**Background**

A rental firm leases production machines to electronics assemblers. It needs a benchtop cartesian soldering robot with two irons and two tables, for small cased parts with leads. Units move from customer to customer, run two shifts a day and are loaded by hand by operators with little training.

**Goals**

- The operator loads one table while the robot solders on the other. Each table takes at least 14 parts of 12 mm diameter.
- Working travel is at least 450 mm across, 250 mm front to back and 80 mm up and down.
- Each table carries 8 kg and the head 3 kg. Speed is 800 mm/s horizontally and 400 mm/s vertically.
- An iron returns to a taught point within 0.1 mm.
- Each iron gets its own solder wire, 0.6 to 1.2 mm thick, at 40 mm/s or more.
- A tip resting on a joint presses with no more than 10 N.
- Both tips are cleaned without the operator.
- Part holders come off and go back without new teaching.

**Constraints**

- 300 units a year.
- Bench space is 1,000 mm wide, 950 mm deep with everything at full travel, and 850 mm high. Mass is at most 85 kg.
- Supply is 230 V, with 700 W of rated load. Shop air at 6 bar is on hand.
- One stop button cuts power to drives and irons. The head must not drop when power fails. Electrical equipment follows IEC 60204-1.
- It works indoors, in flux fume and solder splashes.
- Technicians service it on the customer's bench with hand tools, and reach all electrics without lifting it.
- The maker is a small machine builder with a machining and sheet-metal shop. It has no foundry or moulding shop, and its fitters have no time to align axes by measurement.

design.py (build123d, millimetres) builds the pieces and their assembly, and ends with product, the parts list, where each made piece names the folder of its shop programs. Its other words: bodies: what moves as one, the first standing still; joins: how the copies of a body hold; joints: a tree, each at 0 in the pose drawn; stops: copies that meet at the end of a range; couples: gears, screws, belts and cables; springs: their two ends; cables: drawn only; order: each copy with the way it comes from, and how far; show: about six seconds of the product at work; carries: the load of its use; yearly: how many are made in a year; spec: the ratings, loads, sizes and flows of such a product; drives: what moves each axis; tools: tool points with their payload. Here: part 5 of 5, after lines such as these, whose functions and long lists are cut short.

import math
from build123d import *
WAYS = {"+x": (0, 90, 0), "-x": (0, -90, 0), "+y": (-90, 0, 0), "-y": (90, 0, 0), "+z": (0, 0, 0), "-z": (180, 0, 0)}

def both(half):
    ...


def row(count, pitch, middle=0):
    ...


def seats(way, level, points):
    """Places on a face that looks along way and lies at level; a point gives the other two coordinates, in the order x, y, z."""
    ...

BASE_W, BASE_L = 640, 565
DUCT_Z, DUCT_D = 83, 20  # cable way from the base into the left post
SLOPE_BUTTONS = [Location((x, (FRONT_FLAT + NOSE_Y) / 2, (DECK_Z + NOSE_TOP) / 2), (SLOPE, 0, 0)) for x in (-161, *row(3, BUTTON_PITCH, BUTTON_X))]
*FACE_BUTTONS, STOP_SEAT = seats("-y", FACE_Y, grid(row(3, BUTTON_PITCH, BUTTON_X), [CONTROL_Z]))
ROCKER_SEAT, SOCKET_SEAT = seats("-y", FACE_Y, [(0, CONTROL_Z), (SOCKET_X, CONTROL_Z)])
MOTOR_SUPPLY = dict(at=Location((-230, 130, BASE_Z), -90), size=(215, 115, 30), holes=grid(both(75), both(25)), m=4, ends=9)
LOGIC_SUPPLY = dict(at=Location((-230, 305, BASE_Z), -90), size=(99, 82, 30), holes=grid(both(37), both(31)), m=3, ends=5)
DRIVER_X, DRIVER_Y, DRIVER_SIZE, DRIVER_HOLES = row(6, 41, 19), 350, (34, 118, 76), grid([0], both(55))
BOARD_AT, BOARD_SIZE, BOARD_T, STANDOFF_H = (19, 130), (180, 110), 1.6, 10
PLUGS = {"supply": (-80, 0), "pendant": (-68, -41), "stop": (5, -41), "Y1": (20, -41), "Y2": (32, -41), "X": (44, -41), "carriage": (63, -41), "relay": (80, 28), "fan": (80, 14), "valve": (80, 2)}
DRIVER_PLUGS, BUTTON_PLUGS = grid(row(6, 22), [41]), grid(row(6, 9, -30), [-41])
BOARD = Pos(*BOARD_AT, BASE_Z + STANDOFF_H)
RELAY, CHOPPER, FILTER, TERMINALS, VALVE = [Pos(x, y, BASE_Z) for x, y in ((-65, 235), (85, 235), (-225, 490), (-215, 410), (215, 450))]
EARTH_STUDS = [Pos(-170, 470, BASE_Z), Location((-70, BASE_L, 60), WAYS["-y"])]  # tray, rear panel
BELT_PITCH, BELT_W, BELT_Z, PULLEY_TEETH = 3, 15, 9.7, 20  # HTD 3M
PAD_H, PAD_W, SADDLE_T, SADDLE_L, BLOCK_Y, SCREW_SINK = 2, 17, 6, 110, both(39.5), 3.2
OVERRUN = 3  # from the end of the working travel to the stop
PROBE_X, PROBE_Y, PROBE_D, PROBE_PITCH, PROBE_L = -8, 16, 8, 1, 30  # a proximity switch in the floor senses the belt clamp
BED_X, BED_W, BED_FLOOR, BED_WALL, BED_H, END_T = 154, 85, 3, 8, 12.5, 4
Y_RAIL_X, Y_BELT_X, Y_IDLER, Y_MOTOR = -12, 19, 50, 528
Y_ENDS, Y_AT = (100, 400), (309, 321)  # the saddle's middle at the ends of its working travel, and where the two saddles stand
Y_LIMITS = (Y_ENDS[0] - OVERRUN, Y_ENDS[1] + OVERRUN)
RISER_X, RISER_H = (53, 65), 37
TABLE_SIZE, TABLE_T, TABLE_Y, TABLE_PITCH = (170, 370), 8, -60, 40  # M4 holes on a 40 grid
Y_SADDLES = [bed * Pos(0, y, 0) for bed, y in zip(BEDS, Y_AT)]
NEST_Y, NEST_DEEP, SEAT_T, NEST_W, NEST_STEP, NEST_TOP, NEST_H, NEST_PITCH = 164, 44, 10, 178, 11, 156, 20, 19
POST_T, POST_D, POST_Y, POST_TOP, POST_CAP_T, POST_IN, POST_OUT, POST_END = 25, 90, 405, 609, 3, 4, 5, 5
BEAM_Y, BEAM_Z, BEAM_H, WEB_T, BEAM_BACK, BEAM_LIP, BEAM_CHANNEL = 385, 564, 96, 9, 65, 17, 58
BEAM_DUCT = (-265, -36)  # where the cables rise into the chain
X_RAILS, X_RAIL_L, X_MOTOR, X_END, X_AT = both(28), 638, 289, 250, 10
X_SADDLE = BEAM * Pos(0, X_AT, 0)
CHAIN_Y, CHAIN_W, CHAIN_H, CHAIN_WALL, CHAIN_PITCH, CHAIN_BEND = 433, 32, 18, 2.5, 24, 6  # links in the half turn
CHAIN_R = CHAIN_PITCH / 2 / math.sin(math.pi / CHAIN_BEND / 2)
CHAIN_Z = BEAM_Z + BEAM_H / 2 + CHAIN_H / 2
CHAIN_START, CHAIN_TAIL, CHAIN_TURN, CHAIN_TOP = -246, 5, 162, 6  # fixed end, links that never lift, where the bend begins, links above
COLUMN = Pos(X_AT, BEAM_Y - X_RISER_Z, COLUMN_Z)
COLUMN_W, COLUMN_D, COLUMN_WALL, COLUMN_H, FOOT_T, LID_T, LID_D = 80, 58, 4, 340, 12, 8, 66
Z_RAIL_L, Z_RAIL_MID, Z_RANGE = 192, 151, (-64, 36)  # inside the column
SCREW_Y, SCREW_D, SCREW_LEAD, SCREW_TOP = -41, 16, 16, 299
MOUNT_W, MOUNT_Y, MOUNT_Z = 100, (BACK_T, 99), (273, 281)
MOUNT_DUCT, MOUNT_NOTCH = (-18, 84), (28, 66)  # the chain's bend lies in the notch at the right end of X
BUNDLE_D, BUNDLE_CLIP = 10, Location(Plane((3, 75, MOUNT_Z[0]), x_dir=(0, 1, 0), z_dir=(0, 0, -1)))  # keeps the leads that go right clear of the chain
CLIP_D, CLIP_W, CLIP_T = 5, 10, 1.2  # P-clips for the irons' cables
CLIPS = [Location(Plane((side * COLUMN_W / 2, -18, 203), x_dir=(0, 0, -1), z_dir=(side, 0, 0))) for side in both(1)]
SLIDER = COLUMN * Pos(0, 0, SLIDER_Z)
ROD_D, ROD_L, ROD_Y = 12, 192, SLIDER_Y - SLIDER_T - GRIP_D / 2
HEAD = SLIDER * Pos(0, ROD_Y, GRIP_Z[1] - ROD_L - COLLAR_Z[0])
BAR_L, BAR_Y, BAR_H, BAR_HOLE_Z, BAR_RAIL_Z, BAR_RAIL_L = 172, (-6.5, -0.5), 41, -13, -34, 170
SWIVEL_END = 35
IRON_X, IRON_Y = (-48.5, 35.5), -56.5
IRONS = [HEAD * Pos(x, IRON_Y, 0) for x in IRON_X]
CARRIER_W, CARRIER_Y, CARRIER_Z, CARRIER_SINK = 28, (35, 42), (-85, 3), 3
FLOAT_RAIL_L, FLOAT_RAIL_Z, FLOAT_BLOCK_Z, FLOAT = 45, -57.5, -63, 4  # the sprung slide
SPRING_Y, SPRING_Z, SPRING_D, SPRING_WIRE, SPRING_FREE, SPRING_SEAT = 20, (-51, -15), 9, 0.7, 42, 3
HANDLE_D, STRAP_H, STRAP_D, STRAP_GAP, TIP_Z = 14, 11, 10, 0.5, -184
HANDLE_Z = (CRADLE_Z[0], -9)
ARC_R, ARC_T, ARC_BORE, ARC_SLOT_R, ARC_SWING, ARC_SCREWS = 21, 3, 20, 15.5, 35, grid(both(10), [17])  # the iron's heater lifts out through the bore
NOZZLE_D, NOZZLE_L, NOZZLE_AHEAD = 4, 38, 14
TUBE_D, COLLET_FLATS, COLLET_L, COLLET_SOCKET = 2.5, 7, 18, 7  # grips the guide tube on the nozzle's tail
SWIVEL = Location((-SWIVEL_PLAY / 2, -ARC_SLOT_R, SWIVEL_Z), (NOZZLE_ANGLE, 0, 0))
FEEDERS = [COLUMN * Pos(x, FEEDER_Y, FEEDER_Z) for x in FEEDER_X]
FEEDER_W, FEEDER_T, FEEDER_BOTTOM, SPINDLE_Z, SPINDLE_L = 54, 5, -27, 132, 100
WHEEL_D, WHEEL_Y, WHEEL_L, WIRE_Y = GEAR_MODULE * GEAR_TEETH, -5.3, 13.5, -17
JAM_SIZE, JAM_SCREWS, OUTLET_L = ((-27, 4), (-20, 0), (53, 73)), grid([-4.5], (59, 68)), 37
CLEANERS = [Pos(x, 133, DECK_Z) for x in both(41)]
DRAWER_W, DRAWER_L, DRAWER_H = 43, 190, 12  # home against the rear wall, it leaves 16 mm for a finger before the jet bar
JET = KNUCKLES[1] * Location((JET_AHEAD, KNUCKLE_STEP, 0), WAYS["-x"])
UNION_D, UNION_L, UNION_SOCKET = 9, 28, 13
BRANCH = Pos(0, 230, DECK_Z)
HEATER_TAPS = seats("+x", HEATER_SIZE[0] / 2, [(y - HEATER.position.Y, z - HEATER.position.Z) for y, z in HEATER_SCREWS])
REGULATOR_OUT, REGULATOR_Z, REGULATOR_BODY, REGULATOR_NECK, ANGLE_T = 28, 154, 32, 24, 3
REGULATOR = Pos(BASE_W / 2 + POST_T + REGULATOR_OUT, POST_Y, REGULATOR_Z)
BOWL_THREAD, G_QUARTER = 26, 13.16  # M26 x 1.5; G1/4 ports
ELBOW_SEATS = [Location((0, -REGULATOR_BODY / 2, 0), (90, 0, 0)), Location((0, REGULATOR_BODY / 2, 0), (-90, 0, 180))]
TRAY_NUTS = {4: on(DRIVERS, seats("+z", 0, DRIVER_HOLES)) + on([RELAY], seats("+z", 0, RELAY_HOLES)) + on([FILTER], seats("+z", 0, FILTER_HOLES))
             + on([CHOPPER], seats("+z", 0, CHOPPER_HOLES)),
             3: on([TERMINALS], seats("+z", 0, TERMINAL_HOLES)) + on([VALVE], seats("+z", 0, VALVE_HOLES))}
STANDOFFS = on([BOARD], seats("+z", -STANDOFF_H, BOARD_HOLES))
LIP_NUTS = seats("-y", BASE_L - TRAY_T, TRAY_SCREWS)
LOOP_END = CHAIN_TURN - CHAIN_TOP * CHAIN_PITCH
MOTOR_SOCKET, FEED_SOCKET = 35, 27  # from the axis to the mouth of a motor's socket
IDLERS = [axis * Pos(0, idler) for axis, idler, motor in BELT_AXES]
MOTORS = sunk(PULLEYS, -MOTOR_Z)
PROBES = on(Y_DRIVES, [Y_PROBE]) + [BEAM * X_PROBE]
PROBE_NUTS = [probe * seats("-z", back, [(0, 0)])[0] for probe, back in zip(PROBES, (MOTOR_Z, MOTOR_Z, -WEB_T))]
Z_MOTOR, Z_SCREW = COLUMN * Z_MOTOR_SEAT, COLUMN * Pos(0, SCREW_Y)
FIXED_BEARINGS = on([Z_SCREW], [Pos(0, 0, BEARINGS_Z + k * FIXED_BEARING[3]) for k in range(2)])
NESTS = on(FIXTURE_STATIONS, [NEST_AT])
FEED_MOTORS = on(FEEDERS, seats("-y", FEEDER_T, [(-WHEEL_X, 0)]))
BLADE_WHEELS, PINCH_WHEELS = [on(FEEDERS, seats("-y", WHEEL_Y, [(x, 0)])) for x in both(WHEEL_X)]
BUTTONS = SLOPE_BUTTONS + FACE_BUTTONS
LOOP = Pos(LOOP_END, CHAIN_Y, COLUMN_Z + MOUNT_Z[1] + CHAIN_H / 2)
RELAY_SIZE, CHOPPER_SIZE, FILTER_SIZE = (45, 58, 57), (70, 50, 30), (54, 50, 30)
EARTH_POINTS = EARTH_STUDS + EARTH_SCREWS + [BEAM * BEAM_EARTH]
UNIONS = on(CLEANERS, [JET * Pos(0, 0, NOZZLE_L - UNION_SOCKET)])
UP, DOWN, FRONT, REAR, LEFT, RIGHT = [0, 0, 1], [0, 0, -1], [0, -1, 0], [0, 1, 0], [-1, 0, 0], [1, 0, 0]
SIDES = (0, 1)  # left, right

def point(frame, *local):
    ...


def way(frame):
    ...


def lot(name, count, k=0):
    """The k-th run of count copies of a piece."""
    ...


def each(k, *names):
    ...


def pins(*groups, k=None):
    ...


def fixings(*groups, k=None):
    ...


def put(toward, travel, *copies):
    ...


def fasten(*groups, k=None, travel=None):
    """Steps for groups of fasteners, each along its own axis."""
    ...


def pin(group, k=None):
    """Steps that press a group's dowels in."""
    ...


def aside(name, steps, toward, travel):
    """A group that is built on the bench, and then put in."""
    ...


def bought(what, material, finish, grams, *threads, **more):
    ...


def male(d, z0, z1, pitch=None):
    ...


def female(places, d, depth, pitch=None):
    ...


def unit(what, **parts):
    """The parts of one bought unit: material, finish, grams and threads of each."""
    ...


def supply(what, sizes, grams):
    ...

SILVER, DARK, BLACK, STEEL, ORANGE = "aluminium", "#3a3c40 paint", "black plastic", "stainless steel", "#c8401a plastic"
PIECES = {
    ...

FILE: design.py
    "Button nut": bought("button nut M16 x 1, 18 across flats", "stainless steel 304", STEEL, 2, *female([Rot(180, 0, 0)], 16, 3, 1)),
    "Stop button nut": bought("ring nut M16 x 1 for the stop button", "pa6", "grey plastic", 0.6, *female([Rot(180, 0, 0)], 16, 4, 1)),
    **unit("D-sub socket, shell size E, 15 poles", Pendant_socket=("mild steel", "zinc steel", 8), Socket_insert=("pa6", "#28306e plastic", 0.1)),
    "Mains inlet": bought("IEC appliance inlet C14 with fuse T 5 A, screwed", "pa6", BLACK, 20),
    "Mains filter": bought("mains filter 250 V 6 A", "mild steel", "zinc steel", 160),
    "Fan": bought("axial fan 60 x 60 x 25, 24 V 2 W, 38 m3/h", "PBT-GF30", BLACK, 55),
    "Cord grip": bought("cord grip bush for a 14 hole, cord 7", "pa6", BLACK, 1.2),
    "Side bush": bought("rubber cable bush for a 20 hole, 29 long", "rubber", "black rubber", 2.2),
    "Duct bush": bought("rubber cable bush for a 20 hole, 3 long", "rubber", "black rubber", 0.4),
    "Mount bush": bought("rubber cable bush for a 20 hole, 8 long", "rubber", "black rubber", 0.7),
    "Wire bush": bought("rubber cable bush for a 7 hole, 4 long", "rubber", "black rubber", 0.1),
    "Cable clip": bought("nylon P-clip 5 mm, 10 wide, M4, black", "pa6", BLACK, 0.6),
    "Bundle clip": bought("nylon P-clip 10 mm, 10 wide, M4, black", "pa6", BLACK, 0.9),
    "Earth stud": {"bought": "STUD M4x12"},
    "Earth lock washer": bought("serrated lock washer 4.3", "spring steel", "zinc steel", 0.2),
    "Earth lug": bought("crimp ring lug for the earth wires, 4.3 eye", "copper", "tin", 1),
    "Signal terminals": bought("signal terminal block, 16 poles, 24 V", "pa6", "grey plastic", 22),
    "Grommet": bought("rubber grommet for a 14 mm hole, 14 x 10, 2 mm panel", "rubber", "black rubber", 1),
    "Motor supply": supply("enclosed power supply 48 V 350 W, 7.3 A, 215 x 115 x 30", MOTOR_SUPPLY, 760),
    "Logic supply": supply("enclosed power supply 24 V 50 W, 2.2 A, 99 x 82 x 30", LOGIC_SUPPLY, 230),
    "Stepper driver": bought("stepper driver 20 to 80 V, 7 A peak, with enable input and ready contact, 118 x 76 x 34", "aluminium 6063-T6", BLACK, 280),
    "Motor relay": bought("mini contactor, 3-pole 230 V 9 A with NC mirror contact, coil 24 V DC 2.4 W", "pa6", BLACK, 220),
    "Brake chopper": bought("shunt regulator for a 48 V rail, clamps at 53 V, with resistor 10 ohm 50 W", "aluminium 6063-T6", BLACK, 150),
    "Terminal block": bought("terminal block, 16 poles, 250 V 10 A", "pa6", "grey plastic", 22),
    "Air valve": bought("pneumatic solenoid valve 3/2, G1/8, 24 V DC, closed at rest, with push-in fittings", "aluminium 6061-T6", SILVER, 140),
    "Air branch": bought("bulkhead push-in branch, 6 to 2 x 4", "PBT-GF30", "#1c34a8 plastic", 16, male(12, -1, -16, 1)),
    "Air union": bought("push-in union for 4 mm tube, 10 bar", "brass", "nickel", 8),
    "Wire pad": bought("steel wire pad for tip cleaners, 38 x 90 x 14", "stainless steel 304", STEEL, 15),
    "Air branch nut": bought("bulkhead nut M12 x 1", "brass", "nickel", 4, *female([Rot(180, 0, 0)], 12, 4, 1)),
    "Regulator": bought("filter regulator G1/4 with gauge, 10 bar", "aluminium A380", BLACK, 190, male(REGULATOR_NECK, 18, 29, 1.5), *female(ELBOW_SEATS, G_QUARTER, 8, 1.337),
                        *female(seats("-z", -REGULATOR_BODY / 2, [(0, 0)]), BOWL_THREAD, 6, 1.5)),
    "Regulator bowl": bought("filter bowl with drain for the regulator", "pc", "clear", 25, male(BOWL_THREAD, -REGULATOR_BODY / 2, 5 - REGULATOR_BODY / 2, 1.5)),
    "Air elbow": bought("swivel elbow G1/4 for 6 mm tube", "PBT-GF30", "white plastic", 12, male(G_QUARTER, 0, -7, 1.337)),
    "Regulator ring": bought("mounting ring M24 x 1.5", "pa6", "red plastic", 4, *female([Rot(180, 0, 0)], REGULATOR_NECK, 10, 1.5)),
    **unit("induction soldering iron 150 W with thermocouple and tip", Iron_handle=("PPS-GF40", BLACK, 35), Iron_heater=("stainless steel 304", STEEL, 55)),
    **unit("two-channel soldering controller 230 V 2 x 150 W, with thermostat and thermal fuse", Heater_controller=("steel DC01", "#d8d8d8 paint", 5400, *female(HEATER_TAPS, 4, 8)),
           Heater_front=("pc", "#101010 paint", 105), Heater_key=("pc", "#1e9e3c plastic", 0.3), Heater_switch=("pc", "red plastic", 0.8), Heater_display=("pc", "#30343a plastic", 0.2)),
}

# Set once and screwed tight, and so listed as fixed: idler forks on their jack screws, the Z motor in its slots, pinch slides, the wire nozzles' stems, yokes and swivels, the jets' knuckles
# Buttons, rocker, valve, regulator, fan and brake move only inside their bought units, and have no joints
BODIES, JOINTS, STOPS, COUPLES, JOINS, SPRINGS = {"frame": ["Deck-1"]}, [], [], [], [], []


def joint(name, kind, base, body, copies, at, axis, **more):
    BODIES[body] = copies
    JOINTS.append({"name": name, "type": kind, "on": base, "moves": body, "at": at, "axis": axis, **more})


def stops(name, *pairs):
    ends = next(j["range"] for j in JOINTS if j["name"] == name)
    STOPS.extend({"joint": name, "at": end, "between": pair} for end, pair in zip(ends, pairs))


for k in SIDES:
    joint(f"Y{k + 1}", "slide", "frame", f"table {k + 1}",
          each(k, "Y saddle", "Table", "Belt clamp", "Fixture plate", "Fixture shelf") + lot("Y block", 2, k) + lot("Fixture pillar", 4, k) + lot("Side wall", 4, k)
          + lot("Front wall", 2, k) + lot("Nest seat", 2, k) + lot("Nest bar", 2, k) + fixings("Y blocks", "Y clamp", "table", "fixture", "fixture washers", "pillars", "shelf", "front station", "rear station", k=k)
          + lot("Bumper", 2, k) + lot("Thread insert", 2, k) + pins("table", "fixture", k=k) + [name for n in (2 * k, 2 * k + 1) for name in fixings("nest", "nest knob", k=n) + pins("nest", k=n)],
          point(Y_SADDLES[k], Y_RAIL_X, 0, BED_FLOOR + PAD_H + 6), REAR, range=[end - Y_AT[k] for end in Y_LIMITS])
    stops(f"Y{k + 1}", *zip(lot("Bumper", 2, k), lot("End stop", 2, k)))
joint("X", "slide", "frame", "carriage",
      lot("X block", 4) + lot("Top bearing outer ring", 2) + lot("Cable clip", 2) + lot("Bumper", 4, 1) + pins("column")
      + ["Belt clamp-3", "Home switch-1", "Tall buffer-1", "Short buffer-1", "Signal terminals-1", "Mount bush-1", "Wire bush-1", "Bundle clip-1"]
      + each(0, "X saddle", "Chain loop", "Z housing", "Z lid", "Z foot", "Z cover", "Bearing housing", "Bearing retainer", "Back plate", "Motor mount", "Motor box", "Z rail", "Z motor", "Z belt", "Foot bearing outer ring", "Screw brake")
      + [name for k in SIDES for name in each(k, "Feeder spacer", "Feeder plate", "Feeder frame", "Feeder cover", "Feed motor", "Pinch slide", "Axle screw", "Jam sensor", "Tube outlet", "Spool spindle")]
      + fixings("X blocks", "X clamp", "chain loop", "column", "Z rail", "Z lid", "Z foot", "Z cover", "retainer", "bearing housing", "back plate", "mount", "Z motor", "Z motor washers",
                "Z motor nuts", "head terminals", "motor box", "clips", "spacer back", "spacer front", "feed motor", "pinch slide", "feeder frame", "feeder knob", "feeder setting", "feeder cover", "jam sensor", "spindle", "spool nut")
      + fixings("home switch", "bundle clip", "screw brake"),
      point(X_SADDLE, 0, 0, PAD_H + 6), RIGHT, range=[end - X_AT for end in both(X_END + OVERRUN)])
stops("X", ["Bumper-5", "Left post-1"], ["Bumper-6", "Right post-1"])
for k, (axis, belt, sense) in enumerate((("Y1", "Y belt-1", -1), ("Y2", "Y belt-2", -1), ("X", "X belt-1", 1))):
    joint(f"{axis} motor", "hinge", "frame", f"{axis} rotor", each(k, "Axis motor shaft", "Pulley", "Pulley bearing inner ring") + fixings("pulley", k=k), point(MOTORS[k], 0, 0, 0), way(MOTORS[k]))
    joint(f"{axis} idler", "hinge", "frame", f"{axis} idler", each(k, "Idler"), point(IDLERS[k], 0, 0, BELT_Z), way(IDLERS[k]))
    COUPLES += [{"follows": f"{axis} motor", "drive": axis, "ratio": sense * 360 / (PULLEY_TEETH * BELT_PITCH), "between": each(k, "Pulley", "Belt clamp"), "belt": belt},
                {"follows": f"{axis} idler", "drive": f"{axis} motor", "between": each(k, "Idler", "Pulley"), "belt": belt}]
    JOINS += [[*each(k, "Pulley bearing inner ring", "Axis motor shaft"), "glue"], [*each(k, "Pulley bearing outer ring", "Pulley bracket"), "glue"]]  # retaining compound
joint("Z", "slide", "carriage", "slider", lot("Z block", 2) + each(0, "Z saddle", "Ball nut", "Slider plate", "Rod grip") + fixings("ball nut", "Z blocks", "slider", "grip", "pinch"),
      point(SLIDER, 0, -COLUMN_WALL - PAD_H - 6, 0), UP, range=Z_RANGE)
stops("Z", ["Ball nut-1", "Tall buffer-1"], ["Z saddle-1", "Short buffer-1"])
joint("Z screw", "hinge", "carriage", "Z screw", lot("Top bearing inner ring", 2) + each(0, "Ball screw", "Foot bearing inner ring", "Lock nut", "Screw pulley", "Brake hub") + fixings("screw pulley", "brake hub"), point(FIXED_BEARINGS[1], 0, 0, 0), UP)
joint("Z motor", "hinge", "carriage", "Z rotor", each(0, "Z motor shaft", "Z motor pulley") + fixings("motor pulley"), point(Z_MOTOR, 0, 0, 0), UP)
COUPLES += [{"follows": "Z screw", "drive": "Z", "ratio": -360 / SCREW_LEAD, "between": ["Ball screw-1", "Ball nut-1"], "unit": True},
            {"follows": "Z motor", "drive": "Z screw", "between": ["Z motor pulley-1", "Screw pulley-1"], "belt": "Z belt-1"}]
joint("R", "hinge", "slider", "head", lot("Crossbar cheek", 2) + each(0, "Head rod", "Rod circlip", "Rod collar", "Crossbar", "Lock rod", "Crossbar rail") + fixings("collar", "crossbar", "crossbar rail", "cheeks", "lock rod"),
      point(SLIDER, 0, ROD_Y, 0), UP, range=both(SWIVEL_END), holds_by=["Rod grip-1", "Head rod-1"])
JOINS += [["Foot bearing inner ring-1", "Ball screw-1", "press"], ["Rod collar-1", "Head rod-1", "clamp"], ["Mains switch body-1", "Front panel-1", "snap"],
          ["Rod circlip-1", "Head rod-1", "snap"], ["Grommet-1", "Rear panel-1", "snap"], ["Cord grip-1", "Rear panel-1", "snap"]]
JOINS += [[bush, wall, "press"] for bush, wall in zip(["Side bush-1", *lot("Duct bush", 2), "Mount bush-1", "Wire bush-1"], each(0, "Left side", "Left post", "Beam", "Motor mount", "Z housing"))]
JOINS += [[bumper, saddle, "press"] for bumper, saddle in zip(lot("Bumper", 8), 2 * ["Y saddle-1"] + 2 * ["Y saddle-2"] + 4 * ["X saddle-1"])]
JOINS += [[*each(n, "Thread insert", "Nest seat"), "press"] for n in range(len(NESTS))]
DOWEL_HOSTS = {"deck": ["Deck-1"], "column": ["X saddle-1"], "bed": ["Deck-1"], "nest": lot("Nest seat", 4), "table": lot("Y saddle", 2), "fixture": lot("Table", 2), "beam": ["Beam-1"],
               "idler": lot("Idler fork", 3), "posts": each(0, "Left side", "Right side")}
JOINS += [[name, hosts[n * len(hosts) // len(pins(group))], "press"] for group, hosts in DOWEL_HOSTS.items() for n, name in enumerate(pins(group))]
TRAY_CLINCHED = [lot("Clinch nut M4", len(TRAY_NUTS[4])), lot("Clinch nut M3", len(TRAY_NUTS[3])), lot("Standoff", len(STANDOFFS)), ["Earth stud-1"]]
INLET_NUTS = lot("Clinch nut M3", len(TRAY_NUTS[3]) + 2)[-2:]
LIP_CLINCHED = lot("Clinch nut M4", len(TRAY_NUTS[4]) + len(LIP_NUTS))[len(TRAY_NUTS[4]):]
JOINS += [[copy, "Floor tray-1", "press"] for copy in sum(TRAY_CLINCHED, LIP_CLINCHED)] + [[copy, "Rear panel-1", "press"] for copy in (*INLET_NUTS, "Earth stud-2")]
SPREAD_END, SPREAD_GAP = (BAR_L - CARRIER_W) / 2, IRON_X[1] - IRON_X[0] - 2 * ARC_R  # inward, each holder ends at the other as that is set
for k, spread in zip(SIDES, ([-SPREAD_END - IRON_X[0], SPREAD_GAP], [-SPREAD_GAP, SPREAD_END - IRON_X[1]])):
    n = k + 1
    joint(f"spread {n}", "slide", "head", f"holder {n}", each(k, "Crossbar block", "Iron carrier", "Float rail", "Float spring") + fixings("carrier", "spread lock", "float rail", k=k),
          point(HEAD, IRON_X[k], BAR_Y[0] - 3, BAR_RAIL_Z), RIGHT, range=spread, holds_by=[fixings("spread lock", k=k)[0], "Lock rod-1"])
    joint(f"float {n}", "slide", f"holder {n}", f"iron {n}",
          each(k, "Float block", "Iron cradle", "Iron strap", "Iron handle", "Iron heater", "Nozzle arc", "Nozzle yoke", "Nozzle swivel", "Nozzle", "Tube collet")
          + fixings("cradle", "float stops", "strap", "arc", "stem", "stem top nut", "stem lower nut", "yoke nut", "yoke lower nut", "swivel", "nozzle", k=k),
          point(IRONS[k], 0, CARRIER_Y[0] - 3, FLOAT_BLOCK_Z), UP, range=[0, FLOAT])
    stops(f"float {n}", *2 * [[fixings("float stops", k=k)[0], f"Iron carrier-{n}"]])
    SPRINGS.append({"copy": f"Float spring-{n}", "from": [f"iron {n}", point(IRONS[k], 0, SPRING_Y, SPRING_Z[0])], "to": [f"holder {n}", point(IRONS[k], 0, SPRING_Y, SPRING_Z[1])]})
    joint(f"feed {n}", "hinge", "carriage", f"blade {n}", each(k, "Feed motor shaft", "Blade wheel", "Feed gear") + fixings("blade wheel", k=k), point(FEED_MOTORS[k], 0, 0, 0), FRONT)
    joint(f"pinch {n}", "hinge", "carriage", f"pinch {n}", [f"Pinch wheel-{n}", f"Feed gear-{n + 2}"], point(PINCH_WHEELS[k], 0, 0, WHEEL_L / 2), FRONT)
    COUPLES.append({"follows": f"pinch {n}", "drive": f"feed {n}", "ratio": -1, "between": [f"Feed gear-{n + 2}", f"Feed gear-{n}"]})
    joint(f"drawer {n}", "slide", "frame", f"drawer {n}", each(k, "Dross drawer", "Wire pad"), point(CLEANERS[k], 0, DRAWER_L / 2, 2), FRONT, range=[0, DRAWER_L + 6], loose=True)
    JOINS += [[f"Feed gear-{n}", f"Blade wheel-{n}", "press"], [f"Feed gear-{n + 2}", f"Pinch wheel-{n}", "press"], [f"Iron strap-{n}", f"Iron handle-{n}", "clamp"],
              [f"Tube collet-{n}", f"Nozzle-{n}", "crimp"],  # its ferrule is swaged on as the nut is tightened
              [f"Wire pad-{n}", f"Dross drawer-{n}", "rests"], [f"Air union-{n}", f"Nozzle-{n + 2}", "press"],  # the union is pushed on, and its toothed collet grips the nozzle
              *[[f"Cleaner {a}-{n}", f"Cleaner {b}-{n}", "weld"] for a, b in (("side", "body"), ("hood", "body"), ("hood", "side"))]]


def belt_drive(k, belt, *motor_screws):
    """Motor, idler, switch, clamp and belt of a belt axis. The belt's ends are pressed into the open clamp before the saddle covers it."""
    out, back = way(MOTORS[k]), way(PROBE_NUTS[k])
    motor = [{"put": each(k, "Axis motor", "Axis motor shaft")}, *[put(out, 45, "Motor spacer-1")] * (k == 2), put(out, 40, *each(k, "Pulley")), *fasten("pulley", k=k)]
    fork = [{"put": each(k, "Idler fork")}, put(way(IDLERS[k] * Location((0, 0, 0), WAYS["+y"])), 30, *each(k, "Idler", "Idler sleeve")), *pin("idler", k)]
    bracket = [{"put": each(k, "Pulley bracket")}, put(back, 30, *each(k, "Pulley bearing inner ring", "Pulley bearing outer ring"))]
    return [*aside(f"motor {k + 1}", motor, back, 100), *motor_screws, *aside(f"fork {k + 1}", fork, out, 30), put(back, 20, *each(k, "Proximity switch")), put(back, 30, *each(k, "Proximity switch nut")),
            put(out, 10, *each(k + len(PROBES), "Proximity switch nut")),
            put(out, 30, *each(k, "Belt clamp")), {"put": [belt], "in_place": "threaded"}, *aside(f"bracket {k + 1}", bracket, out, 30), *fasten("pulley bracket", k=k)]


def y_axis(k):
    saddle = [{"put": each(k, "Y saddle")}, put(UP, 10, *lot("Bumper", 2, k)), *pin("table", k)]
    return [*pin("bed", k), put(UP, 30, *each(k, "Y bed")), *fasten("bed", k=k), put(UP, 30, *each(k, "Y rail")), *fasten("Y rail", k=k), put(FRONT, 380, *lot("Y block", 2, k)),
            put(UP, 30, *lot("End stop", 2, k)), *fasten("Y stops", k=k), *belt_drive(k, f"Y belt-{k + 1}", *fasten("Y motor", k=k)),
            *aside(f"saddle {k + 1}", saddle, UP, 40), *fasten("Y blocks", "Y clamp", k=k), put(UP, 30, *each(k, "Belt anchor")), *fasten("anchor", k=k),
            put(UP, 25, *fixings("jack nut", k=k)), *fasten("Y jack", k=k), put(FRONT, 20, f"Y end plate-{2 * k + 1}"), put(UP, 40, *each(k, "Y cover")),
            put(REAR, 20, f"Y end plate-{2 * k + 2}"), *fasten("Y ends", k=k), put(UP, 20, *each(k, "Table")), *fasten("table", k=k), *pin("fixture", k)]


def station(n):
    return [put(UP, 40, *lot("Side wall", 2, n), *each(n, "Front wall", "Nest seat")), *fasten(("front station", "rear station")[n % 2], k=n // 2),
            put(UP, 15, *each(n, "Thread insert")), *pin("nest", n), put(UP, 30, *each(n, "Nest bar")), *fasten("nest", "nest knob", k=n)]


def fixture(k):
    steps = [{"put": each(k, "Fixture plate")}, put(UP, 40, *lot("Fixture pillar", 4, k)), *fasten("pillars", k=k), *station(2 * k + 1),
             *aside(f"shelf {k + 1}", [{"put": each(k, "Fixture shelf")}, *station(2 * k)], UP, 30), *fasten("shelf", k=k, travel=55)]
    return [*aside(f"fixture {k + 1}", steps, UP, 20), *fasten("fixture washers", "fixture", k=k)]


def earth(k):
    fixing = fasten("earth nut", k=k) if k < len(EARTH_STUDS) else fasten("earth screw", k=k - len(EARTH_STUDS))
    return [put(way(EARTH_POINTS[k]), 15, *each(k, name)) for name in ("Earth lock washer", "Earth lug")] + fixing


def cleaner(k):
    post, bar = lot("Jet rod", 2, k)
    lower, upper = lot("Knuckle", 2, k)
    jet = [{"put": each(k, "Jet bar")}, put(UP, 20, post), *fasten("jet post", k=k), put(UP, 20, lower), put(RIGHT, 50, bar), *fasten("knuckles", k=2 * k), put(RIGHT, 30, upper),
           put(way(JET), 40, f"Nozzle-{k + 3}"), *fasten("knuckles", k=2 * k + 1)]
    return [*aside(f"cleaner {k + 1}", [{"put": each(k, "Cleaner body")}, put(RIGHT, 10, *each(k, "Cleaner side")), put(UP, 90, *each(k, "Cleaner hood")), *aside(f"jet {k + 1}", jet, FRONT, 50), *fasten("jet bar", k=k)], UP, 20),
            *fasten("cleaner", k=k), put(way(JET), 20, *each(k, "Air union")), *aside(f"drawer {k + 1}", [{"put": each(k, "Dross drawer")}, put(UP, 20, *each(k, "Wire pad"))], FRONT, DRAWER_L)]


def feeder(k):
    def wheel(name, gear):
        return [{"put": each(k, name)}, put(REAR, 10, f"Feed gear-{gear}")]

    pinch = [*wheel("Pinch wheel", k + 3), put(REAR, 20, *each(k, "Pinch slide")), put(FRONT, 30, *each(k, "Axle screw"))]
    steps = [{"put": each(k, "Feeder plate")}, put(REAR, 40, *each(k, "Feed motor", "Feed motor shaft")), *fasten("feed motor", k=k),
             *aside(f"blade {k + 1}", wheel("Blade wheel", k + 1), FRONT, 25), *fasten("blade wheel", k=k), *aside(f"pinch {k + 1}", pinch, RIGHT, 30), *fasten("pinch slide", k=k),
             put(FRONT, 40, *each(k, "Feeder frame")), *fasten("feeder frame", k=k), *fasten(("feeder knob", "feeder setting")[k]), put(DOWN, 30, *each(k, "Tube outlet")),
             put(FRONT, 40, *each(k, "Feeder cover")), *fasten("feeder cover", k=k), put(FRONT, 20, *each(k, "Jam sensor", "Spool spindle")), *fasten("jam sensor", "spindle", k=k), *fasten("spool nut", k=k, travel=30)]
    return [put(FRONT, 20, *each(k, "Feeder spacer")), *fasten("spacer back", k=k), *aside(f"feeder {k + 1}", steps, FRONT, 80), *fasten("spacer front", k=k)]


def holder(k):
    guide = [{"put": fixings("stem", k=k)}, *fasten("yoke nut", k=k, travel=75), put(DOWN, 20, *each(k, "Nozzle yoke")), *fasten("yoke lower nut", k=k), put(DOWN, 20, *each(k, "Nozzle swivel")), put(way(SWIVEL), 40, *each(k, "Nozzle")),
             *fasten("swivel", "nozzle", k=k), put(way(SWIVEL), 15, *each(k, "Tube collet")), put(UP, 40, *fixings("stem lower nut", k=k))]
    return [put(FRONT, 20, *each(k, "Float rail")), *fasten("float rail", k=k), put(DOWN, 40, *each(k, "Float block")), put(DOWN, 40, *each(k, "Float spring")), put(DOWN, 50, *each(k, "Iron cradle")),
            *fasten("cradle", "float stops", k=k), put(FRONT, 30, *each(k, "Iron handle", "Iron heater")), put(FRONT, 20, *each(k, "Iron strap")), *fasten("strap", k=k), put(DOWN, 90, *each(k, "Nozzle arc")),
            *fasten("arc", k=k), *aside(f"wire guide {k + 1}", guide, DOWN, 40), *fasten("stem top nut", k=k, travel=30)]


FRONT_STEPS = [{"put": ["Front panel-1"]}, *[put(way(seat), 40, *each(k, "Button body", "Button cap")) for k, seat in enumerate(BUTTONS)],
               *[put([-v for v in way(seat)], 32, *each(k, "Button nut")) for k, seat in enumerate(BUTTONS)],
               put(FRONT, 40, "Stop button body-1", "Stop button head-1"), put(REAR, 30, "Stop button nut-1"), put(FRONT, 30, "Mains switch body-1", "Mains switch rocker-1"),
               put(FRONT, 20, "Pendant socket-1", "Socket insert-1"), *fasten("socket")]
REAR_STEPS = [{"put": ["Rear panel-1"]}, put(FRONT, 10, *INLET_NUTS), put(REAR, 15, "Earth stud-2"), *earth(1), put(FRONT, 20, "Fan-1"), *fasten("fan", "fan nuts"),
              put(REAR, 30, "Mains inlet-1", "Cord grip-1", "Grommet-1"), *fasten("inlet")]
TRAY_STEPS = [{"put": ["Floor tray-1"]}, *[put(DOWN, 15, *copies) for copies in TRAY_CLINCHED], put(FRONT, 10, *LIP_CLINCHED),
              put(UP, 20, *each(0, "Motor supply", "Logic supply", "Motor relay", "Brake chopper", "Mains filter", "Terminal block", "Air valve"), *lot("Stepper driver", 6)),
              *fasten("motor supply", "logic supply", "drivers", "relay", "chopper", "filter", "terminals", "valve"),
              *earth(0), put(UP, 20, "Motion board-1"), *fasten("board"), *aside("rear", REAR_STEPS, REAR, 40), *fasten("tray")]
BEAM_STEPS = [{"put": ["Beam-1"]}, *pin("beam"), *earth(6), put(FRONT, 30, *lot("X rail", 2)), *fasten("X rails"), put(LEFT, 400, *lot("X block", 4)), *belt_drive(2, "X belt-1", *fasten("X motor")),
              *aside("X saddle", [{"put": ["X saddle-1"]}, put(FRONT, 10, *lot("Bumper", 4, 1)), *pin("column")], FRONT, 40), *fasten("X blocks", "X clamp")]
# The left post lands on its dowels, the beam brings its own into the post, and the right post lands on those of side and beam
GANTRY_STEPS = [*pin("posts"), *aside("left post", [{"put": ["Left post-1"]}, put(RIGHT, 10, "Duct bush-1")], LEFT, 30), fasten("posts", travel=45)[0], *aside("beam", BEAM_STEPS, RIGHT, 30), fasten("beam", travel=45)[0],
                put(RIGHT, 30, "Right post-1"), fasten("posts", travel=45)[1], fasten("beam", travel=45)[1], put(FRONT, 25, *fixings("jack nut", k=2)), *fasten("X jack", travel=45),
                put(RIGHT, 32, "Side bush-1"), put(UP, 10, *lot("Post cap", 2)), *fasten("post caps"), put(FRONT, 20, "Beam cover-1"), *fasten("beam cover")]
BEARING_STEPS = [{"put": ["Bearing housing-1"]}, *[put(UP, 20, *each(k, "Top bearing inner ring", "Top bearing outer ring")) for k in range(2)], put(UP, 10, "Bearing retainer-1"),
                 *fasten("retainer"), put(DOWN, 10, "Short buffer-1")]
SCREW_STEPS = [{"put": ["Ball screw-1", "Ball nut-1"]}, put(UP, 235, "Z saddle-1"), *fasten("ball nut"), *aside("top bearings", BEARING_STEPS, UP, 85),
               put(UP, 55, "Lock nut-1"), put(UP, 50, "Screw pulley-1"), *fasten("screw pulley"), put(UP, 30, "Brake hub-1"), *fasten("brake hub"), put(DOWN, 15, "Foot bearing inner ring-1", "Foot bearing outer ring-1")]
HOUSING_STEPS = [{"put": ["Z housing-1"]}, put(FRONT, 60, "Z rail-1"), *fasten("Z rail"), put(LEFT, 15, "Home switch-1"), *fasten("home switch"), put(LEFT, 10, "Wire bush-1"),
                 put(LEFT, 10, "Cable clip-1"), put(RIGHT, 10, "Cable clip-2"), *fasten("clips")]
MOUNT_STEPS = [{"put": ["Z motor-1", "Z motor shaft-1"]}, put(UP, 30, "Z motor pulley-1"), *fasten("motor pulley"), put(UP, 40, "Motor mount-1"),
               *fasten("Z motor washers", "Z motor"), *fasten("Z motor nuts", travel=85), put(DOWN, 10, "Bundle clip-1"), *fasten("bundle clip")]
# The Z belt is hooked over its pulleys' flanges while the motor's mount is still loose and can be tilted
COLUMN_STEPS = [*aside("Z housing", HOUSING_STEPS, FRONT, 30), *fasten("column", travel=70), put(DOWN, 220, *lot("Z block", 2)), *aside("Z screw", SCREW_STEPS, FRONT, 80), *fasten("Z blocks"),
                *aside("Z foot", [{"put": ["Z foot-1"]}, put(UP, 10, "Tall buffer-1")], DOWN, 30), *fasten("Z foot"), put(REAR, 30, "Back plate-1"), *fasten("back plate", "bearing housing"),
                *aside("Z motor", MOUNT_STEPS, REAR, 110), {"put": ["Z belt-1"], "in_place": "wound"}, *fasten("mount"), *aside("Z lid", [{"put": ["Z lid-1"]}, put(DOWN, 10, "Screw brake-1"), *fasten("screw brake")], UP, 40), *fasten("Z lid"), put(FRONT, 20, "Z cover-1"), *fasten("Z cover")]
HEAD_STEPS = [{"put": ["Crossbar-1"]}, put(REAR, 20, "Rod collar-1"), *fasten("crossbar"), put(FRONT, 20, "Crossbar rail-1"), *fasten("crossbar rail"),
              put(LEFT, 140, *lot("Crossbar block", 2)), put(FRONT, 30, *lot("Iron carrier", 2)), *fasten("carrier"), put(LEFT, 20, "Crossbar cheek-1"), put(RIGHT, 20, "Crossbar cheek-2"), *fasten("cheeks"),
              put(LEFT, 190, "Lock rod-1"), *fasten("lock rod", "spread lock"), *holder(0), *holder(1)]
ORDER = [
    {"put": ["Deck-1"]}, put(LEFT, 30, "Left side-1"), put(RIGHT, 30, "Right side-1"), *pin("deck"), *fasten("deck"), put(DOWN, 20, *lot("Rubber foot", 4)),
    put(FRONT, 20, "Bulkhead-1"), *fasten("bulkhead"), put(REAR, 220, *lot("Slot nut", 8)),
    *aside("front", FRONT_STEPS, FRONT, 40), *fasten("front"), *earth(2), *earth(3), *earth(4), *earth(5), put(LEFT, 20, "Front cap-1"), put(RIGHT, 20, "Front cap-2"), *fasten("front caps"),
    *y_axis(0), *y_axis(1), put(UP, 40, "Air branch-1"), put(DOWN, 20, "Air branch nut-1"), *cleaner(0), *cleaner(1),
    *GANTRY_STEPS, *COLUMN_STEPS, *feeder(0), *feeder(1),
    put(UP, 30, "Chain tail-1", "Signal terminals-1", "Duct bush-2", "Mount bush-1"), put(REAR, 60, "Chain loop-1"), *fasten("chain tail", "chain loop", "head terminals"), put(UP, 100, "Motor box-1"), *fasten("motor box"),
    put(FRONT, 20, "Slider plate-1"), *fasten("slider"), put(FRONT, 20, "Rod grip-1"), *fasten("grip"), *aside("rod", [{"put": ["Head rod-1"]}, put(UP, 10, "Rod circlip-1")], UP, 200), *fasten("pinch"),
    {"group": "head", "steps": HEAD_STEPS}, {"put": ["@head"], "path": [[0, 0, -17], [0, -300, 0]]}, *fasten("collar"), *fixture(0), *fixture(1),
    put(LEFT, 20, "Heater bracket-1"), *fasten("heater bracket"), put(LEFT, 30, "Heater controller-1", "Heater front-1", *lot("Heater key", 6), *lot("Heater switch", 2), *lot("Heater display", 2)), *fasten("heater"),
    put(RIGHT, 20, "Regulator bracket-1"), *fasten("regulator"), put(DOWN, 50, "Regulator-1"), put(UP, 45, "Regulator ring-1"),
    put(DOWN, 10, "Regulator bowl-1"), put(FRONT, 10, "Air elbow-1"), put(REAR, 10, "Air elbow-2"),
    # The leads inside the base are plugged in while the tray stands out behind it; the heater's cord and the air tube outside, once it is pushed home
    *aside("tray", TRAY_STEPS, REAR, BASE_L + 10), *fasten("rear sides", "rear deck"),
]

SHEATH, MAINS, EARTH, LOW, AIR = "black rubber", "grey plastic", "#8fb01e plastic", "red plastic", "#d8dde2 plastic"


def cable(d, finish, *legs):
    """A leg is a body and its points. A run along x, y or z stays straight; the others blend."""
    spots = [(body, Vector(p)) for body, *points in legs for p in points]
    runs = [(b - a).normalized() for (_, a), (_, b) in zip(spots, spots[1:])]
    through = []
    for k, (body, at) in enumerate(spots):
        beside = runs[max(k - 1, 0):k + 1]
        straight = [run for run in beside if max(map(abs, run)) > 0.9999]
        through.append([body, [round(v, 1) for v in at], [round(v, 3) for v in sum(straight or beside, Vector()).normalized()]])
    return {"d": d, "finish": finish, "through": through}


def wire(d, finish, *points):
    return cable(d, finish, ("frame", *points))


def pair(*points):
    """Two single cores side by side."""
    return [wire(1.6, finish, *[(x + dx, y, z) for x, y, z in points]) for dx, finish in zip(both(1.5), (LOW, BLACK))]


def slack(xs, y, turn, z):
    """A service loop, which lets the floor tray be drawn out: from y along the first x to the turn, and back along the second."""
    bend = turn - math.copysign(abs(xs[1] - xs[0]) / 2, turn - y)
    return [(xs[0], y, z), (xs[0], bend, z), (sum(xs) / 2, turn, z), (xs[1], bend, z), (xs[1], y, z)]


def up_the_post(dy, dz):
    """From the base through the left post into the beam's rear channel; dy and dz place a cable in the bundle."""
    inner, middle, y = 2 - BASE_W / 2, dz / 2 - 15 - BASE_W / 2, POST_Y + dy
    return [(-280, y, DUCT_Z + dz), (inner, y, DUCT_Z + dz), (middle, y, DUCT_Z + 17), (middle, y, BEAM_Z - 17), (inner, y, BEAM_Z - dz), (-310, y, BEAM_Z - dz)]


def through_the_chain(dy, out):
    """Legs on the frame and on the carriage; out is a cable's distance from the chain's middle, away from the bend's centre."""
    y, r, centre = CHAIN_Y + dy, CHAIN_R + out - 0.8, LOOP.position.Z - CHAIN_R
    bend = [(CHAIN_TURN + r * math.sin(a), y, centre - r * math.cos(a)) for a in map(math.radians, range(0, 181, 45))]
    return [("frame", (CHAIN_START, y, CHAIN_Z - out), (CHAIN_START + CHAIN_TAIL * CHAIN_PITCH, y, CHAIN_Z - out)), ("carriage", *bend, (LOOP_END + 6, y, bend[-1][2]))]


def to_the_carriage(start, dy, out, *end):
    x, y = BEAM_DUCT[0] - out, BEAM_Y - BEAM_DUCT[1] + dy / 2
    return cable(4, SHEATH, ("frame", *start, *up_the_post(dy / 2, -out), (x, y, 590), (x, y, 606)), *through_the_chain(dy, out), ("carriage", *end))

def down_the_mount(dx, dy):
    x, y, z = point(COLUMN, MOUNT_DUCT[0] + dx, MOUNT_DUCT[1] + dy, MOUNT_Z[0])
    return [(x, y, z + 5), (x, y, z - 10)]


def under_the_mount(dy, dz):
    """Through the bundle clip, and forward beside the Z motor, inside the chain's bend."""
    x, y, z = point(COLUMN * BUNDLE_CLIP, dy, 0, CLIP_T + BUNDLE_D / 2 - dz)
    return [(x - CLIP_W / 2, y, z), (x + CLIP_W / 2 + 12, y, z), (49 + 2 * dy, 406, z - 10 + 2 * dz), (49 + 2 * dy, 385, 645 + 2 * dz)]


def from_driver(k, *on_to):
    return [(DRIVER_X[k] + 7.5, DRIVER_Y + 30, 116), (DRIVER_X[k], DRIVER_Y + 55, 122), *on_to]


def from_board(plug):
    return [point(BOARD, *plug, z) for z in (8, 30)]


def iron_cable(k, hanging, dy, to_clip, *arch):
    """From the heater controller to a clip on the column; the arch beyond it is slack for Z, R and the spread."""
    top, clip = point(IRONS[k], 0, 0, HANDLE_Z[1] + 18), [point(COLUMN * CLIPS[k], 0, y, CLIP_T + CLIP_D / 2) for y in both(CLIP_W / 2 + 1)]
    return cable(CLIP_D, SHEATH, ("frame", *hanging), *through_the_chain(dy, -3), ("carriage", *to_clip, *sorted(clip, key=lambda p: -p[1]), *arch[:-2]),
                 ("slider", *arch[-2:]), (f"iron {k + 1}", (*top[:2], top[2] + 12), top))


def guide_tube(k, *bow):
    outlet = [point(FEEDERS[k], 0, WIRE_Y, FEEDER_BOTTOM - OUTLET_L - drop) for drop in (0, 12)]
    nozzle = [point(IRONS[k] * SWIVEL, 0, 0, NOZZLE_L - NOZZLE_AHEAD + out) for out in (COLLET_L - COLLET_SOCKET + 2, 0)]
    return cable(TUBE_D, "white plastic", ("carriage", *outlet), ("slider", *bow), (f"iron {k + 1}", *nozzle))


def supply_end(sizes, n):
    """Over a supply's n-th terminal, and on it."""
    length, width, height = sizes["size"]
    return [point(sizes["at"], 7 - length / 2, row(sizes["ends"], 9.5)[n], height / 2 + up) for up in (22, 2)]


def pole(side, n):
    """On the n-th pole of the terminal block, and over it."""
    return [point(TERMINALS, 4 * side, row(8, 5)[n], z) for z in (15, 30)]


def contact(x, y):
    """On a terminal of the contactor, and over it."""
    return [point(RELAY, x, y, RELAY_SIZE[2] + up) for up in (0, 12)]


def mains_slack(z):
    return [*slack((-172, -212), 360, 100, z)[:-1], *slack((-212, -252), 130, 390, z)[1:], (-215, 70, z)]


def earth_lead(n, z, *on_to):
    return wire(2.5, EARTH, *pole(1, n), *slack((-190, -232), 385, 40, z), *on_to)


def front_slack(k):
    return [(120, 70, 76 + 4 * k), *slack((165, 255), 100, 340, 76 + 4 * k), (225, 45, 76 + 4 * k)]


def motor_slack(k, dx):
    return from_driver(k, (-125, 400, 118), *slack((-165 - dx, -262 + dx), 380, 170 + dx, 116), (-266, 400, 92))


def table_lead(k, turn, z):
    """From its driver to a Y motor; its service loop lies across the base, behind the drivers."""
    x, side = DRIVER_X[3 + k], math.copysign(1, turn)
    loop = [(along, across, z) for across, along, _ in slack((430, 474), x + 25 * side, turn, z)]
    return wire(5, SHEATH, *from_driver(3 + k, *loop), *[point(MOTORS[k], 0, -MOTOR_SOCKET - out, -69) for out in (15, 0)])


LUG_ENDS = [point(seat, 0, 16, 3) for seat in EARTH_POINTS]
DRIVER_FEEDS = [(x + 7.5, DRIVER_Y + 12, 116) for x in DRIVER_X]

# Supply rails
#   230 V, 3.5 A: inlet with a slow 5 A fuse, filter, two-pole rocker, terminal block; from there the logic supply, and through the contactor the motor supply and the heater controller.
#   Earth: inlet to the tray's own stud, then the terminal block; from there both supplies, the heater controller, and a lug on each anodised wall (rear, front, deck, both sides, beam).
#   48 V, 7.3 A: motor supply, six drivers (80 V, 7 A peak each), and the brake chopper, which takes what a braking axis gives back (100 W, 4 J) at 53 V. No contact lies in this rail.
#   24 V, 2.2 A: logic supply to the motion board, which makes its own 5 V and 3.3 V.
# Loads and inputs
#   Y1, Y2 motors (5 A): drivers 4 and 5, inside the base. X motor (5 A): driver 6, through the left post.
#   Z motor (4 A), feed motors (1.7 A): drivers 1 to 3, through the left post and the chain. Each motor lead is plugged at both ends. There are no encoders.
#   The board sends step, direction and enable to all six drivers. Their ready contacts, which open on a fault or without 48 V, lie in one loop that the board feeds through a resistor, and reads.
#   Plugs on the board that fit each other have the same pin-out; those of stop button, contactor, pendant, fan, valve and buttons differ in series or pin count.
#   Z brake (24 V, 0.2 A), air valve, fan: outputs of the board. Brake and valve are fed behind the stop button, and both close without current; the brake closes too when the ready loop opens.
#   Stop button: its first contact feeds the contactor's coil, so that it cuts drives and irons; its second feeds the drivers' step and enable inputs.
#   The board reads both, and the contactor's mirror contact: it starts only if all three have dropped.
#   Y1, Y2, X proximity switches and six buttons: 24 V inputs of the board, through optocouplers. Z home switch, two jam sensors and the brake: one cable to the terminal block on the carriage.
#   Irons (2 x 150 W): plugged into the heater controller, and through the chain. Pendant socket: the board's RS-232 port.
CABLES = [
    wire(5, MAINS, (-240, 541, 85), (-238, 528, 80), (-230, 505, 62)),
    wire(5, MAINS, (-222, 475, 62), (-190, 440, 78), *mains_slack(78), (-60, 45, 70), (-5, 5, 56.5), (-5, -17, 56.5)),
    wire(5, MAINS, *pole(1, 0), *mains_slack(85), (-45, 40, 80), (5, 5, 55), (5, -17, 49.5)),
    wire(5, MAINS, *pole(-1, 0), (-232, 368, 72), *supply_end(LOGIC_SUPPLY, 0)),
    wire(5, MAINS, *pole(1, 1), (-150, 385, 70), (-125, 300, 95), *contact(-15, 22)[::-1]),
    wire(5, MAINS, *contact(-15, -22), (-130, 205, 96), (-170, 222, 70), *supply_end(MOTOR_SUPPLY, 8)),
    wire(7, SHEATH, *contact(-5, -22), (-112, 245, 108), (-135, 330, 100), (-180, 470, 110), (-190, 530, 110), (-190, 580, 110), (-230, 612, 92), (-330, 605, 72), (-395, 575, 110), (-400, 530, 185), (-400, 490, 200), (-400, 475, 200)),
    wire(2.5, EARTH, (-232, 541, 92), (-200, 525, 80), (-172, 500, 42), LUG_ENDS[0]),
    wire(2.5, EARTH, LUG_ENDS[0], (-165, 498, 46), (-168, 470, 62), (-190, 440, 66), *pole(1, 7)[::-1]),
    wire(2.5, EARTH, *pole(-1, 4), (-238, 380, 70), *supply_end(LOGIC_SUPPLY, 2)),
    wire(2.5, EARTH, *pole(-1, 5), (-275, 380, 70), (-275, 260, 70), *supply_end(MOTOR_SUPPLY, 6)),
    wire(2.5, EARTH, *pole(-1, 6), (-190, 445, 80), (-130, 460, 80), (-75, 490, 95), (-70, 554, 95), LUG_ENDS[1]),
    wire(2.5, EARTH, *pole(1, 2), *mains_slack(91), (-40, 40, 95), (-30, 3, 95), LUG_ENDS[2]),
    earth_lead(3, 104, (-225, 408, 122), LUG_ENDS[3]),
    earth_lead(4, 101, (-260, 470, 101), (-280, 502, 100), LUG_ENDS[4]),
    earth_lead(5, 107, (-200, 445, 122), (-100, 470, 124), (230, 470, 124), (280, 502, 100), LUG_ENDS[5]),
    earth_lead(6, 98, (-262, 400, 90), *up_the_post(5, 4), (-285, 406, 568), (-260, 398, 576), LUG_ENDS[6]),
    wire(5, LOW, *supply_end(MOTOR_SUPPLY, 1)[::-1], (-200, 250, 70), (-140, 275, 80), (-112, 335, 122), DRIVER_FEEDS[0]),
    *[wire(5, LOW, a, ((a[0] + b[0]) / 2, a[1], 124), b) for a, b in zip(DRIVER_FEEDS, DRIVER_FEEDS[1:])],
    wire(5, LOW, DRIVER_FEEDS[-1], (140, 335, 123), (134, 275, 100), *[point(CHOPPER, 20, 15, CHOPPER_SIZE[2] + up) for up in (15, 0)]),
    wire(4, LOW, *supply_end(LOGIC_SUPPLY, 4)[::-1], (-160, 320, 68), (-130, 180, 70), *from_board(PLUGS["supply"])[::-1]),
    *[wire(3.5, MAINS, *from_board(plug), ((BOARD_AT[0] + plug[0] + at) / 2, 255, 108), (at + 7.5, 305, 122), (at + 7.5, DRIVER_Y - 22, 116)) for plug, at in zip(DRIVER_PLUGS, DRIVER_X)],
    *[core for k, (plug, seat) in enumerate(zip(BUTTON_PLUGS, BUTTONS))
      for core in pair(*from_board(plug), *front_slack(k), (seat.position.X, 20, 85 if seat in SLOPE_BUTTONS else 62), point(seat, 0, 0, -45), point(seat, 0, 0, -33))],
    *[core for k, side in enumerate(both(1))
      for core in pair(*from_board((PLUGS["stop"][0] + 2.5 * side, PLUGS["stop"][1])), *front_slack(6 + k), *[point(STOP_SEAT, 0, 4 + 3 * side, -back) for back in (50, 38)], point(STOP_SEAT, 0, 3 * side, -28))],
    *[core for side in both(1) for core in pair(*from_board((PLUGS["relay"][0], PLUGS["relay"][1] + 2.5 * side)), (40, 195, 92 + 2 * side), *contact(15, 22 * side)[::-1])],
    wire(4, MAINS, *from_board(PLUGS["pendant"]), *front_slack(9), (-40, 30, 104), (-225, 22, 66), point(SOCKET_SEAT, 0, 0, -42), point(SOCKET_SEAT, 0, 0, -9)),
    *pair(*from_board(PLUGS["fan"]), (150, 220, 48), (152, 420, 48), (80, 500, 62), (45, 540, 62)),
    *pair(*from_board(PLUGS["valve"]), (230, 260, 50), (262, 420, 62), (263, 470, 50)),
    *[wire(2.5, MAINS, *from_board(PLUGS[axis]), (148, 150, 68 + 4 * k), (150, 400, 68 + 4 * k), (130, 430, 75), *[point(PROBES[k], 0, 0, -PROBE_L - drop) for drop in (15, 0)]) for k, axis in enumerate(("Y1", "Y2"))],
    table_lead(0, 235, 110),
    table_lead(1, -130, 117),
    wire(5, SHEATH, *motor_slack(5, 18), *up_the_post(0, 2), (-240, 425, 555), (-200, 432, 550), (190, 432, 550), *[point(MOTORS[2], 0, -MOTOR_SOCKET - out, -69) for out in (15, 0)]),
    wire(2.5, MAINS, *from_board(PLUGS["X"]), (146, 150, 80), (150, 420, 84), (-200, 440, 110), *up_the_post(0, 7), (-292, 425, 556), *[point(PROBES[2], 0, 0, -PROBE_L - out) for out in (12, 0)]),
    to_the_carriage(motor_slack(0, 0), -9, 3, *down_the_mount(-4, -3), (-2, 436, 660), *[point(Z_MOTOR, 0, MOTOR_SOCKET + out, -49) for out in (8, 0)]),
    to_the_carriage(motor_slack(1, 6), -3, 3, *down_the_mount(-5, 2), (-30, 412, 662), (-34, 385, 632), (-75, 355, 628), *[point(FEED_MOTORS[0], 0, FEED_SOCKET + out, -35) for out in (10, 0)]),
    to_the_carriage(motor_slack(2, 12), 3, 3, *down_the_mount(-1, 5), *under_the_mount(2.5, 0), (68, 360, 628), *[point(FEED_MOTORS[1], 0, FEED_SOCKET + out, -35) for out in (10, 0)]),
    to_the_carriage([*from_board(PLUGS["carriage"]), (152, 150, 86), (154, 425, 90), (-200, 432, 92)], 9, -3, (-10, 440, 724), (-25, 424, 721)),
    cable(2.5, MAINS, ("carriage", (-25, 395, 721), (-16, 386, 724), (-11, 362, 718), (-11, 344, 718), (-13, 335, 736), (-6.2, 325.2, 740))),  # Z brake
    *[cable(2.5, MAINS, ("carriage", (-25, y, 721), (-14, y + 12, 724), *down_the_mount(dx, -6), *end)) for y, dx, end in (
        (415, 1, [*under_the_mount(0.5, 3), (58, 348, 634), (57, 326, 644), (50, 320, 648), (44, 320, 648), (43, 320, 657)]),
        (410, -3, [(-26, 412, 668), (-30, 385, 636), (-110, 355, 630), (-125, 290, 640), (-119, 278, 650)]),
        (405, 3, [*under_the_mount(0.5, -3), (65, 345, 633), (65, 290, 645), (69, 278, 650)]))],
    *[cable(16, BLACK, ("frame", (CHAIN_START + CHAIN_TAIL * CHAIN_PITCH + 10, y, CHAIN_Z)), ("carriage", (CHAIN_TURN - 10, y, CHAIN_Z))) for y in row(2, 16, CHAIN_Y)],  # the chain's free links
    iron_cable(0, [(-380, 475, 280), (-372, 495, 278), (-330, 497, 299), (-302, 480, 394), (-298, 470, 514), (-290, 458, 605), (-268, 436, 624)], -7,
               [*down_the_mount(4, -3.5), (-25, 412, 655), (-31, 385, 628)], (-50, 295, 634), (-57, 255, 647), (-40, 160, 604), (-27, 150, 547)),
    iron_cable(1, [(-380, 475, 330), (-368, 496, 328), (-329, 495, 343), (-273, 480, 416), (-288, 470, 514), (-283, 460, 605), (-266, 441, 624)], 1,
               [*down_the_mount(4, 0.5), *under_the_mount(-2.2, 0), (53, 360, 628)], (62, 298, 629), (62, 280, 632), (60, 240, 647), (33, 200, 657), (0, 165, 605), (14, 165, 546)),
    guide_tube(0, (-98, 235, 472), (-129, 130, 395), (-80, 115, 338)),
    guide_tube(1, (104, 235, 472), (136, 130, 404), (85, 115, 338)),
    wire(6, AIR, point(REGULATOR, 0, 31, -23), point(REGULATOR, 0, 31, -45), (360, 540, 75), (300, 610, 75), (255, 580, 75), (255, 545, 75), (220, 505, 45), point(VALVE, 0, 30, 9)),
    wire(6, AIR, point(VALVE, 0, -29, 9), point(VALVE, 0, -50, 9), *slack((225, 280), 380, 130, 58)[:-1], (280, 330, 58), (230, 365, 66), (160, 320, 62), (120, 275, 75), (30, 240, 80), point(BRANCH, 0, 0, -40), point(BRANCH, 0, 0, -24)),
    *[wire(4, AIR, point(BRANCH, x, -32, 20), point(BRANCH, x, -70, 12), (x, 110, 150), (3.5 * x, 88, 172), point(union, 0, 0, UNION_L + 12), point(union, 0, 0, UNION_L)) for x, union in zip(both(5), UNIONS)],
]

TIPS = [Vector(point(iron, 0, 0, TIP_Z)) for iron in IRONS]


def solder(k, nest, pocket):
    """Iron k comes down on a workpiece in a nest bar, feeds wire, and lifts."""
    at = Vector(point(NESTS[nest], row(8, NEST_PITCH)[pocket], 0, NEST_H + 1)) - TIPS[k]
    return [{"move": {"X": round(at.X, 1), f"Y{k + 1}": round(-at.Y, 1)}, "seconds": 0.9}, {"move": {"Z": round(at.Z, 1)}, "seconds": 0.4},
            {"move": {f"feed {k + 1}": -120 * (nest % 2 + 1)}, "seconds": 0.4}, {"move": {"Z": 20}, "seconds": 0.4}]


SHOW = [{"move": {"Z": 20}, "seconds": 0.3}, *solder(0, 0, 2), *solder(1, 2, 3), *solder(1, 3, 5), {"move": {"X": 0, "Y1": -150, "Y2": 0}, "seconds": 1}]

product = {
    "name": "Benchtop soldering robot with two irons and two tables",
    "yearly": 300,
    "pieces": PIECES,
    "bodies": BODIES,
    "joins": JOINS,
    "joints": JOINTS,
    "stops": STOPS,
    "couples": COUPLES,
    "springs": SPRINGS,
    # Belt axes: 1.2 N m at 800 rpm, and 1.77 from rest (77% of the holding torque), on a pitch radius of 9.55 mm; each belt is drawn to 100 N a run. Feeders: wheels of 14 on the motor's shaft.
    # Z: 0.62 N m at 1200 rpm, and 0.94 from rest (72%), stepped up 30 : 24 into a lead of 16, 90% efficient.
    "drives": [*[{"joint": axis, "by": each(k, "Axis motor", "Axis motor shaft"), "rated": 125, "peak": 185, "speed": 800} for k, axis in enumerate(("Y1", "Y2", "X"))],
               {"joint": "Z", "by": ["Z motor-1", "Z motor shaft-1"], "rated": 175, "peak": 265, "speed": 400, "brake": True},
               *[{"joint": f"feed {k + 1}", "by": each(k, "Feed motor", "Feed motor shaft"), "rated": 0.25, "peak": 0.4, "speed": 430} for k in SIDES]],
    "tools": [{"on": "Crossbar-1", "at": point(HEAD, 0, IRON_Y, TIP_Z), "payload_kg": 3},
              *[{"on": f"Table-{k + 1}", "at": point(Y_SADDLES[k], 0, TABLE_Y, RISER_H + TABLE_T), "payload_kg": 8} for k in SIDES]],
    "order": ORDER,
    "cables": CABLES,
    "show": SHOW,
    "carries": [{"on": [f"Fixture plate-{k + 1}"], "newtons": 80} for k in SIDES],
    "spec": {"size": [780, 660, 770], "grams": 75000, "volts": 230, "watts": 700,
             "hot": {**{name: 500 for name in lot("Iron heater", 2)}, **{name: 50 for name in lot("Iron handle", 2)}},
             "flows": [{"of": "air", "bar": 6, "in": point(cleaner * JET, 0, 0, NOZZLE_L - 2), "out": point(cleaner * JET, 0, 0, 2), "bore": 1.2} for cleaner in CLEANERS],
             "mates": [["Feeder plate-1", "holes 31"]]},
}
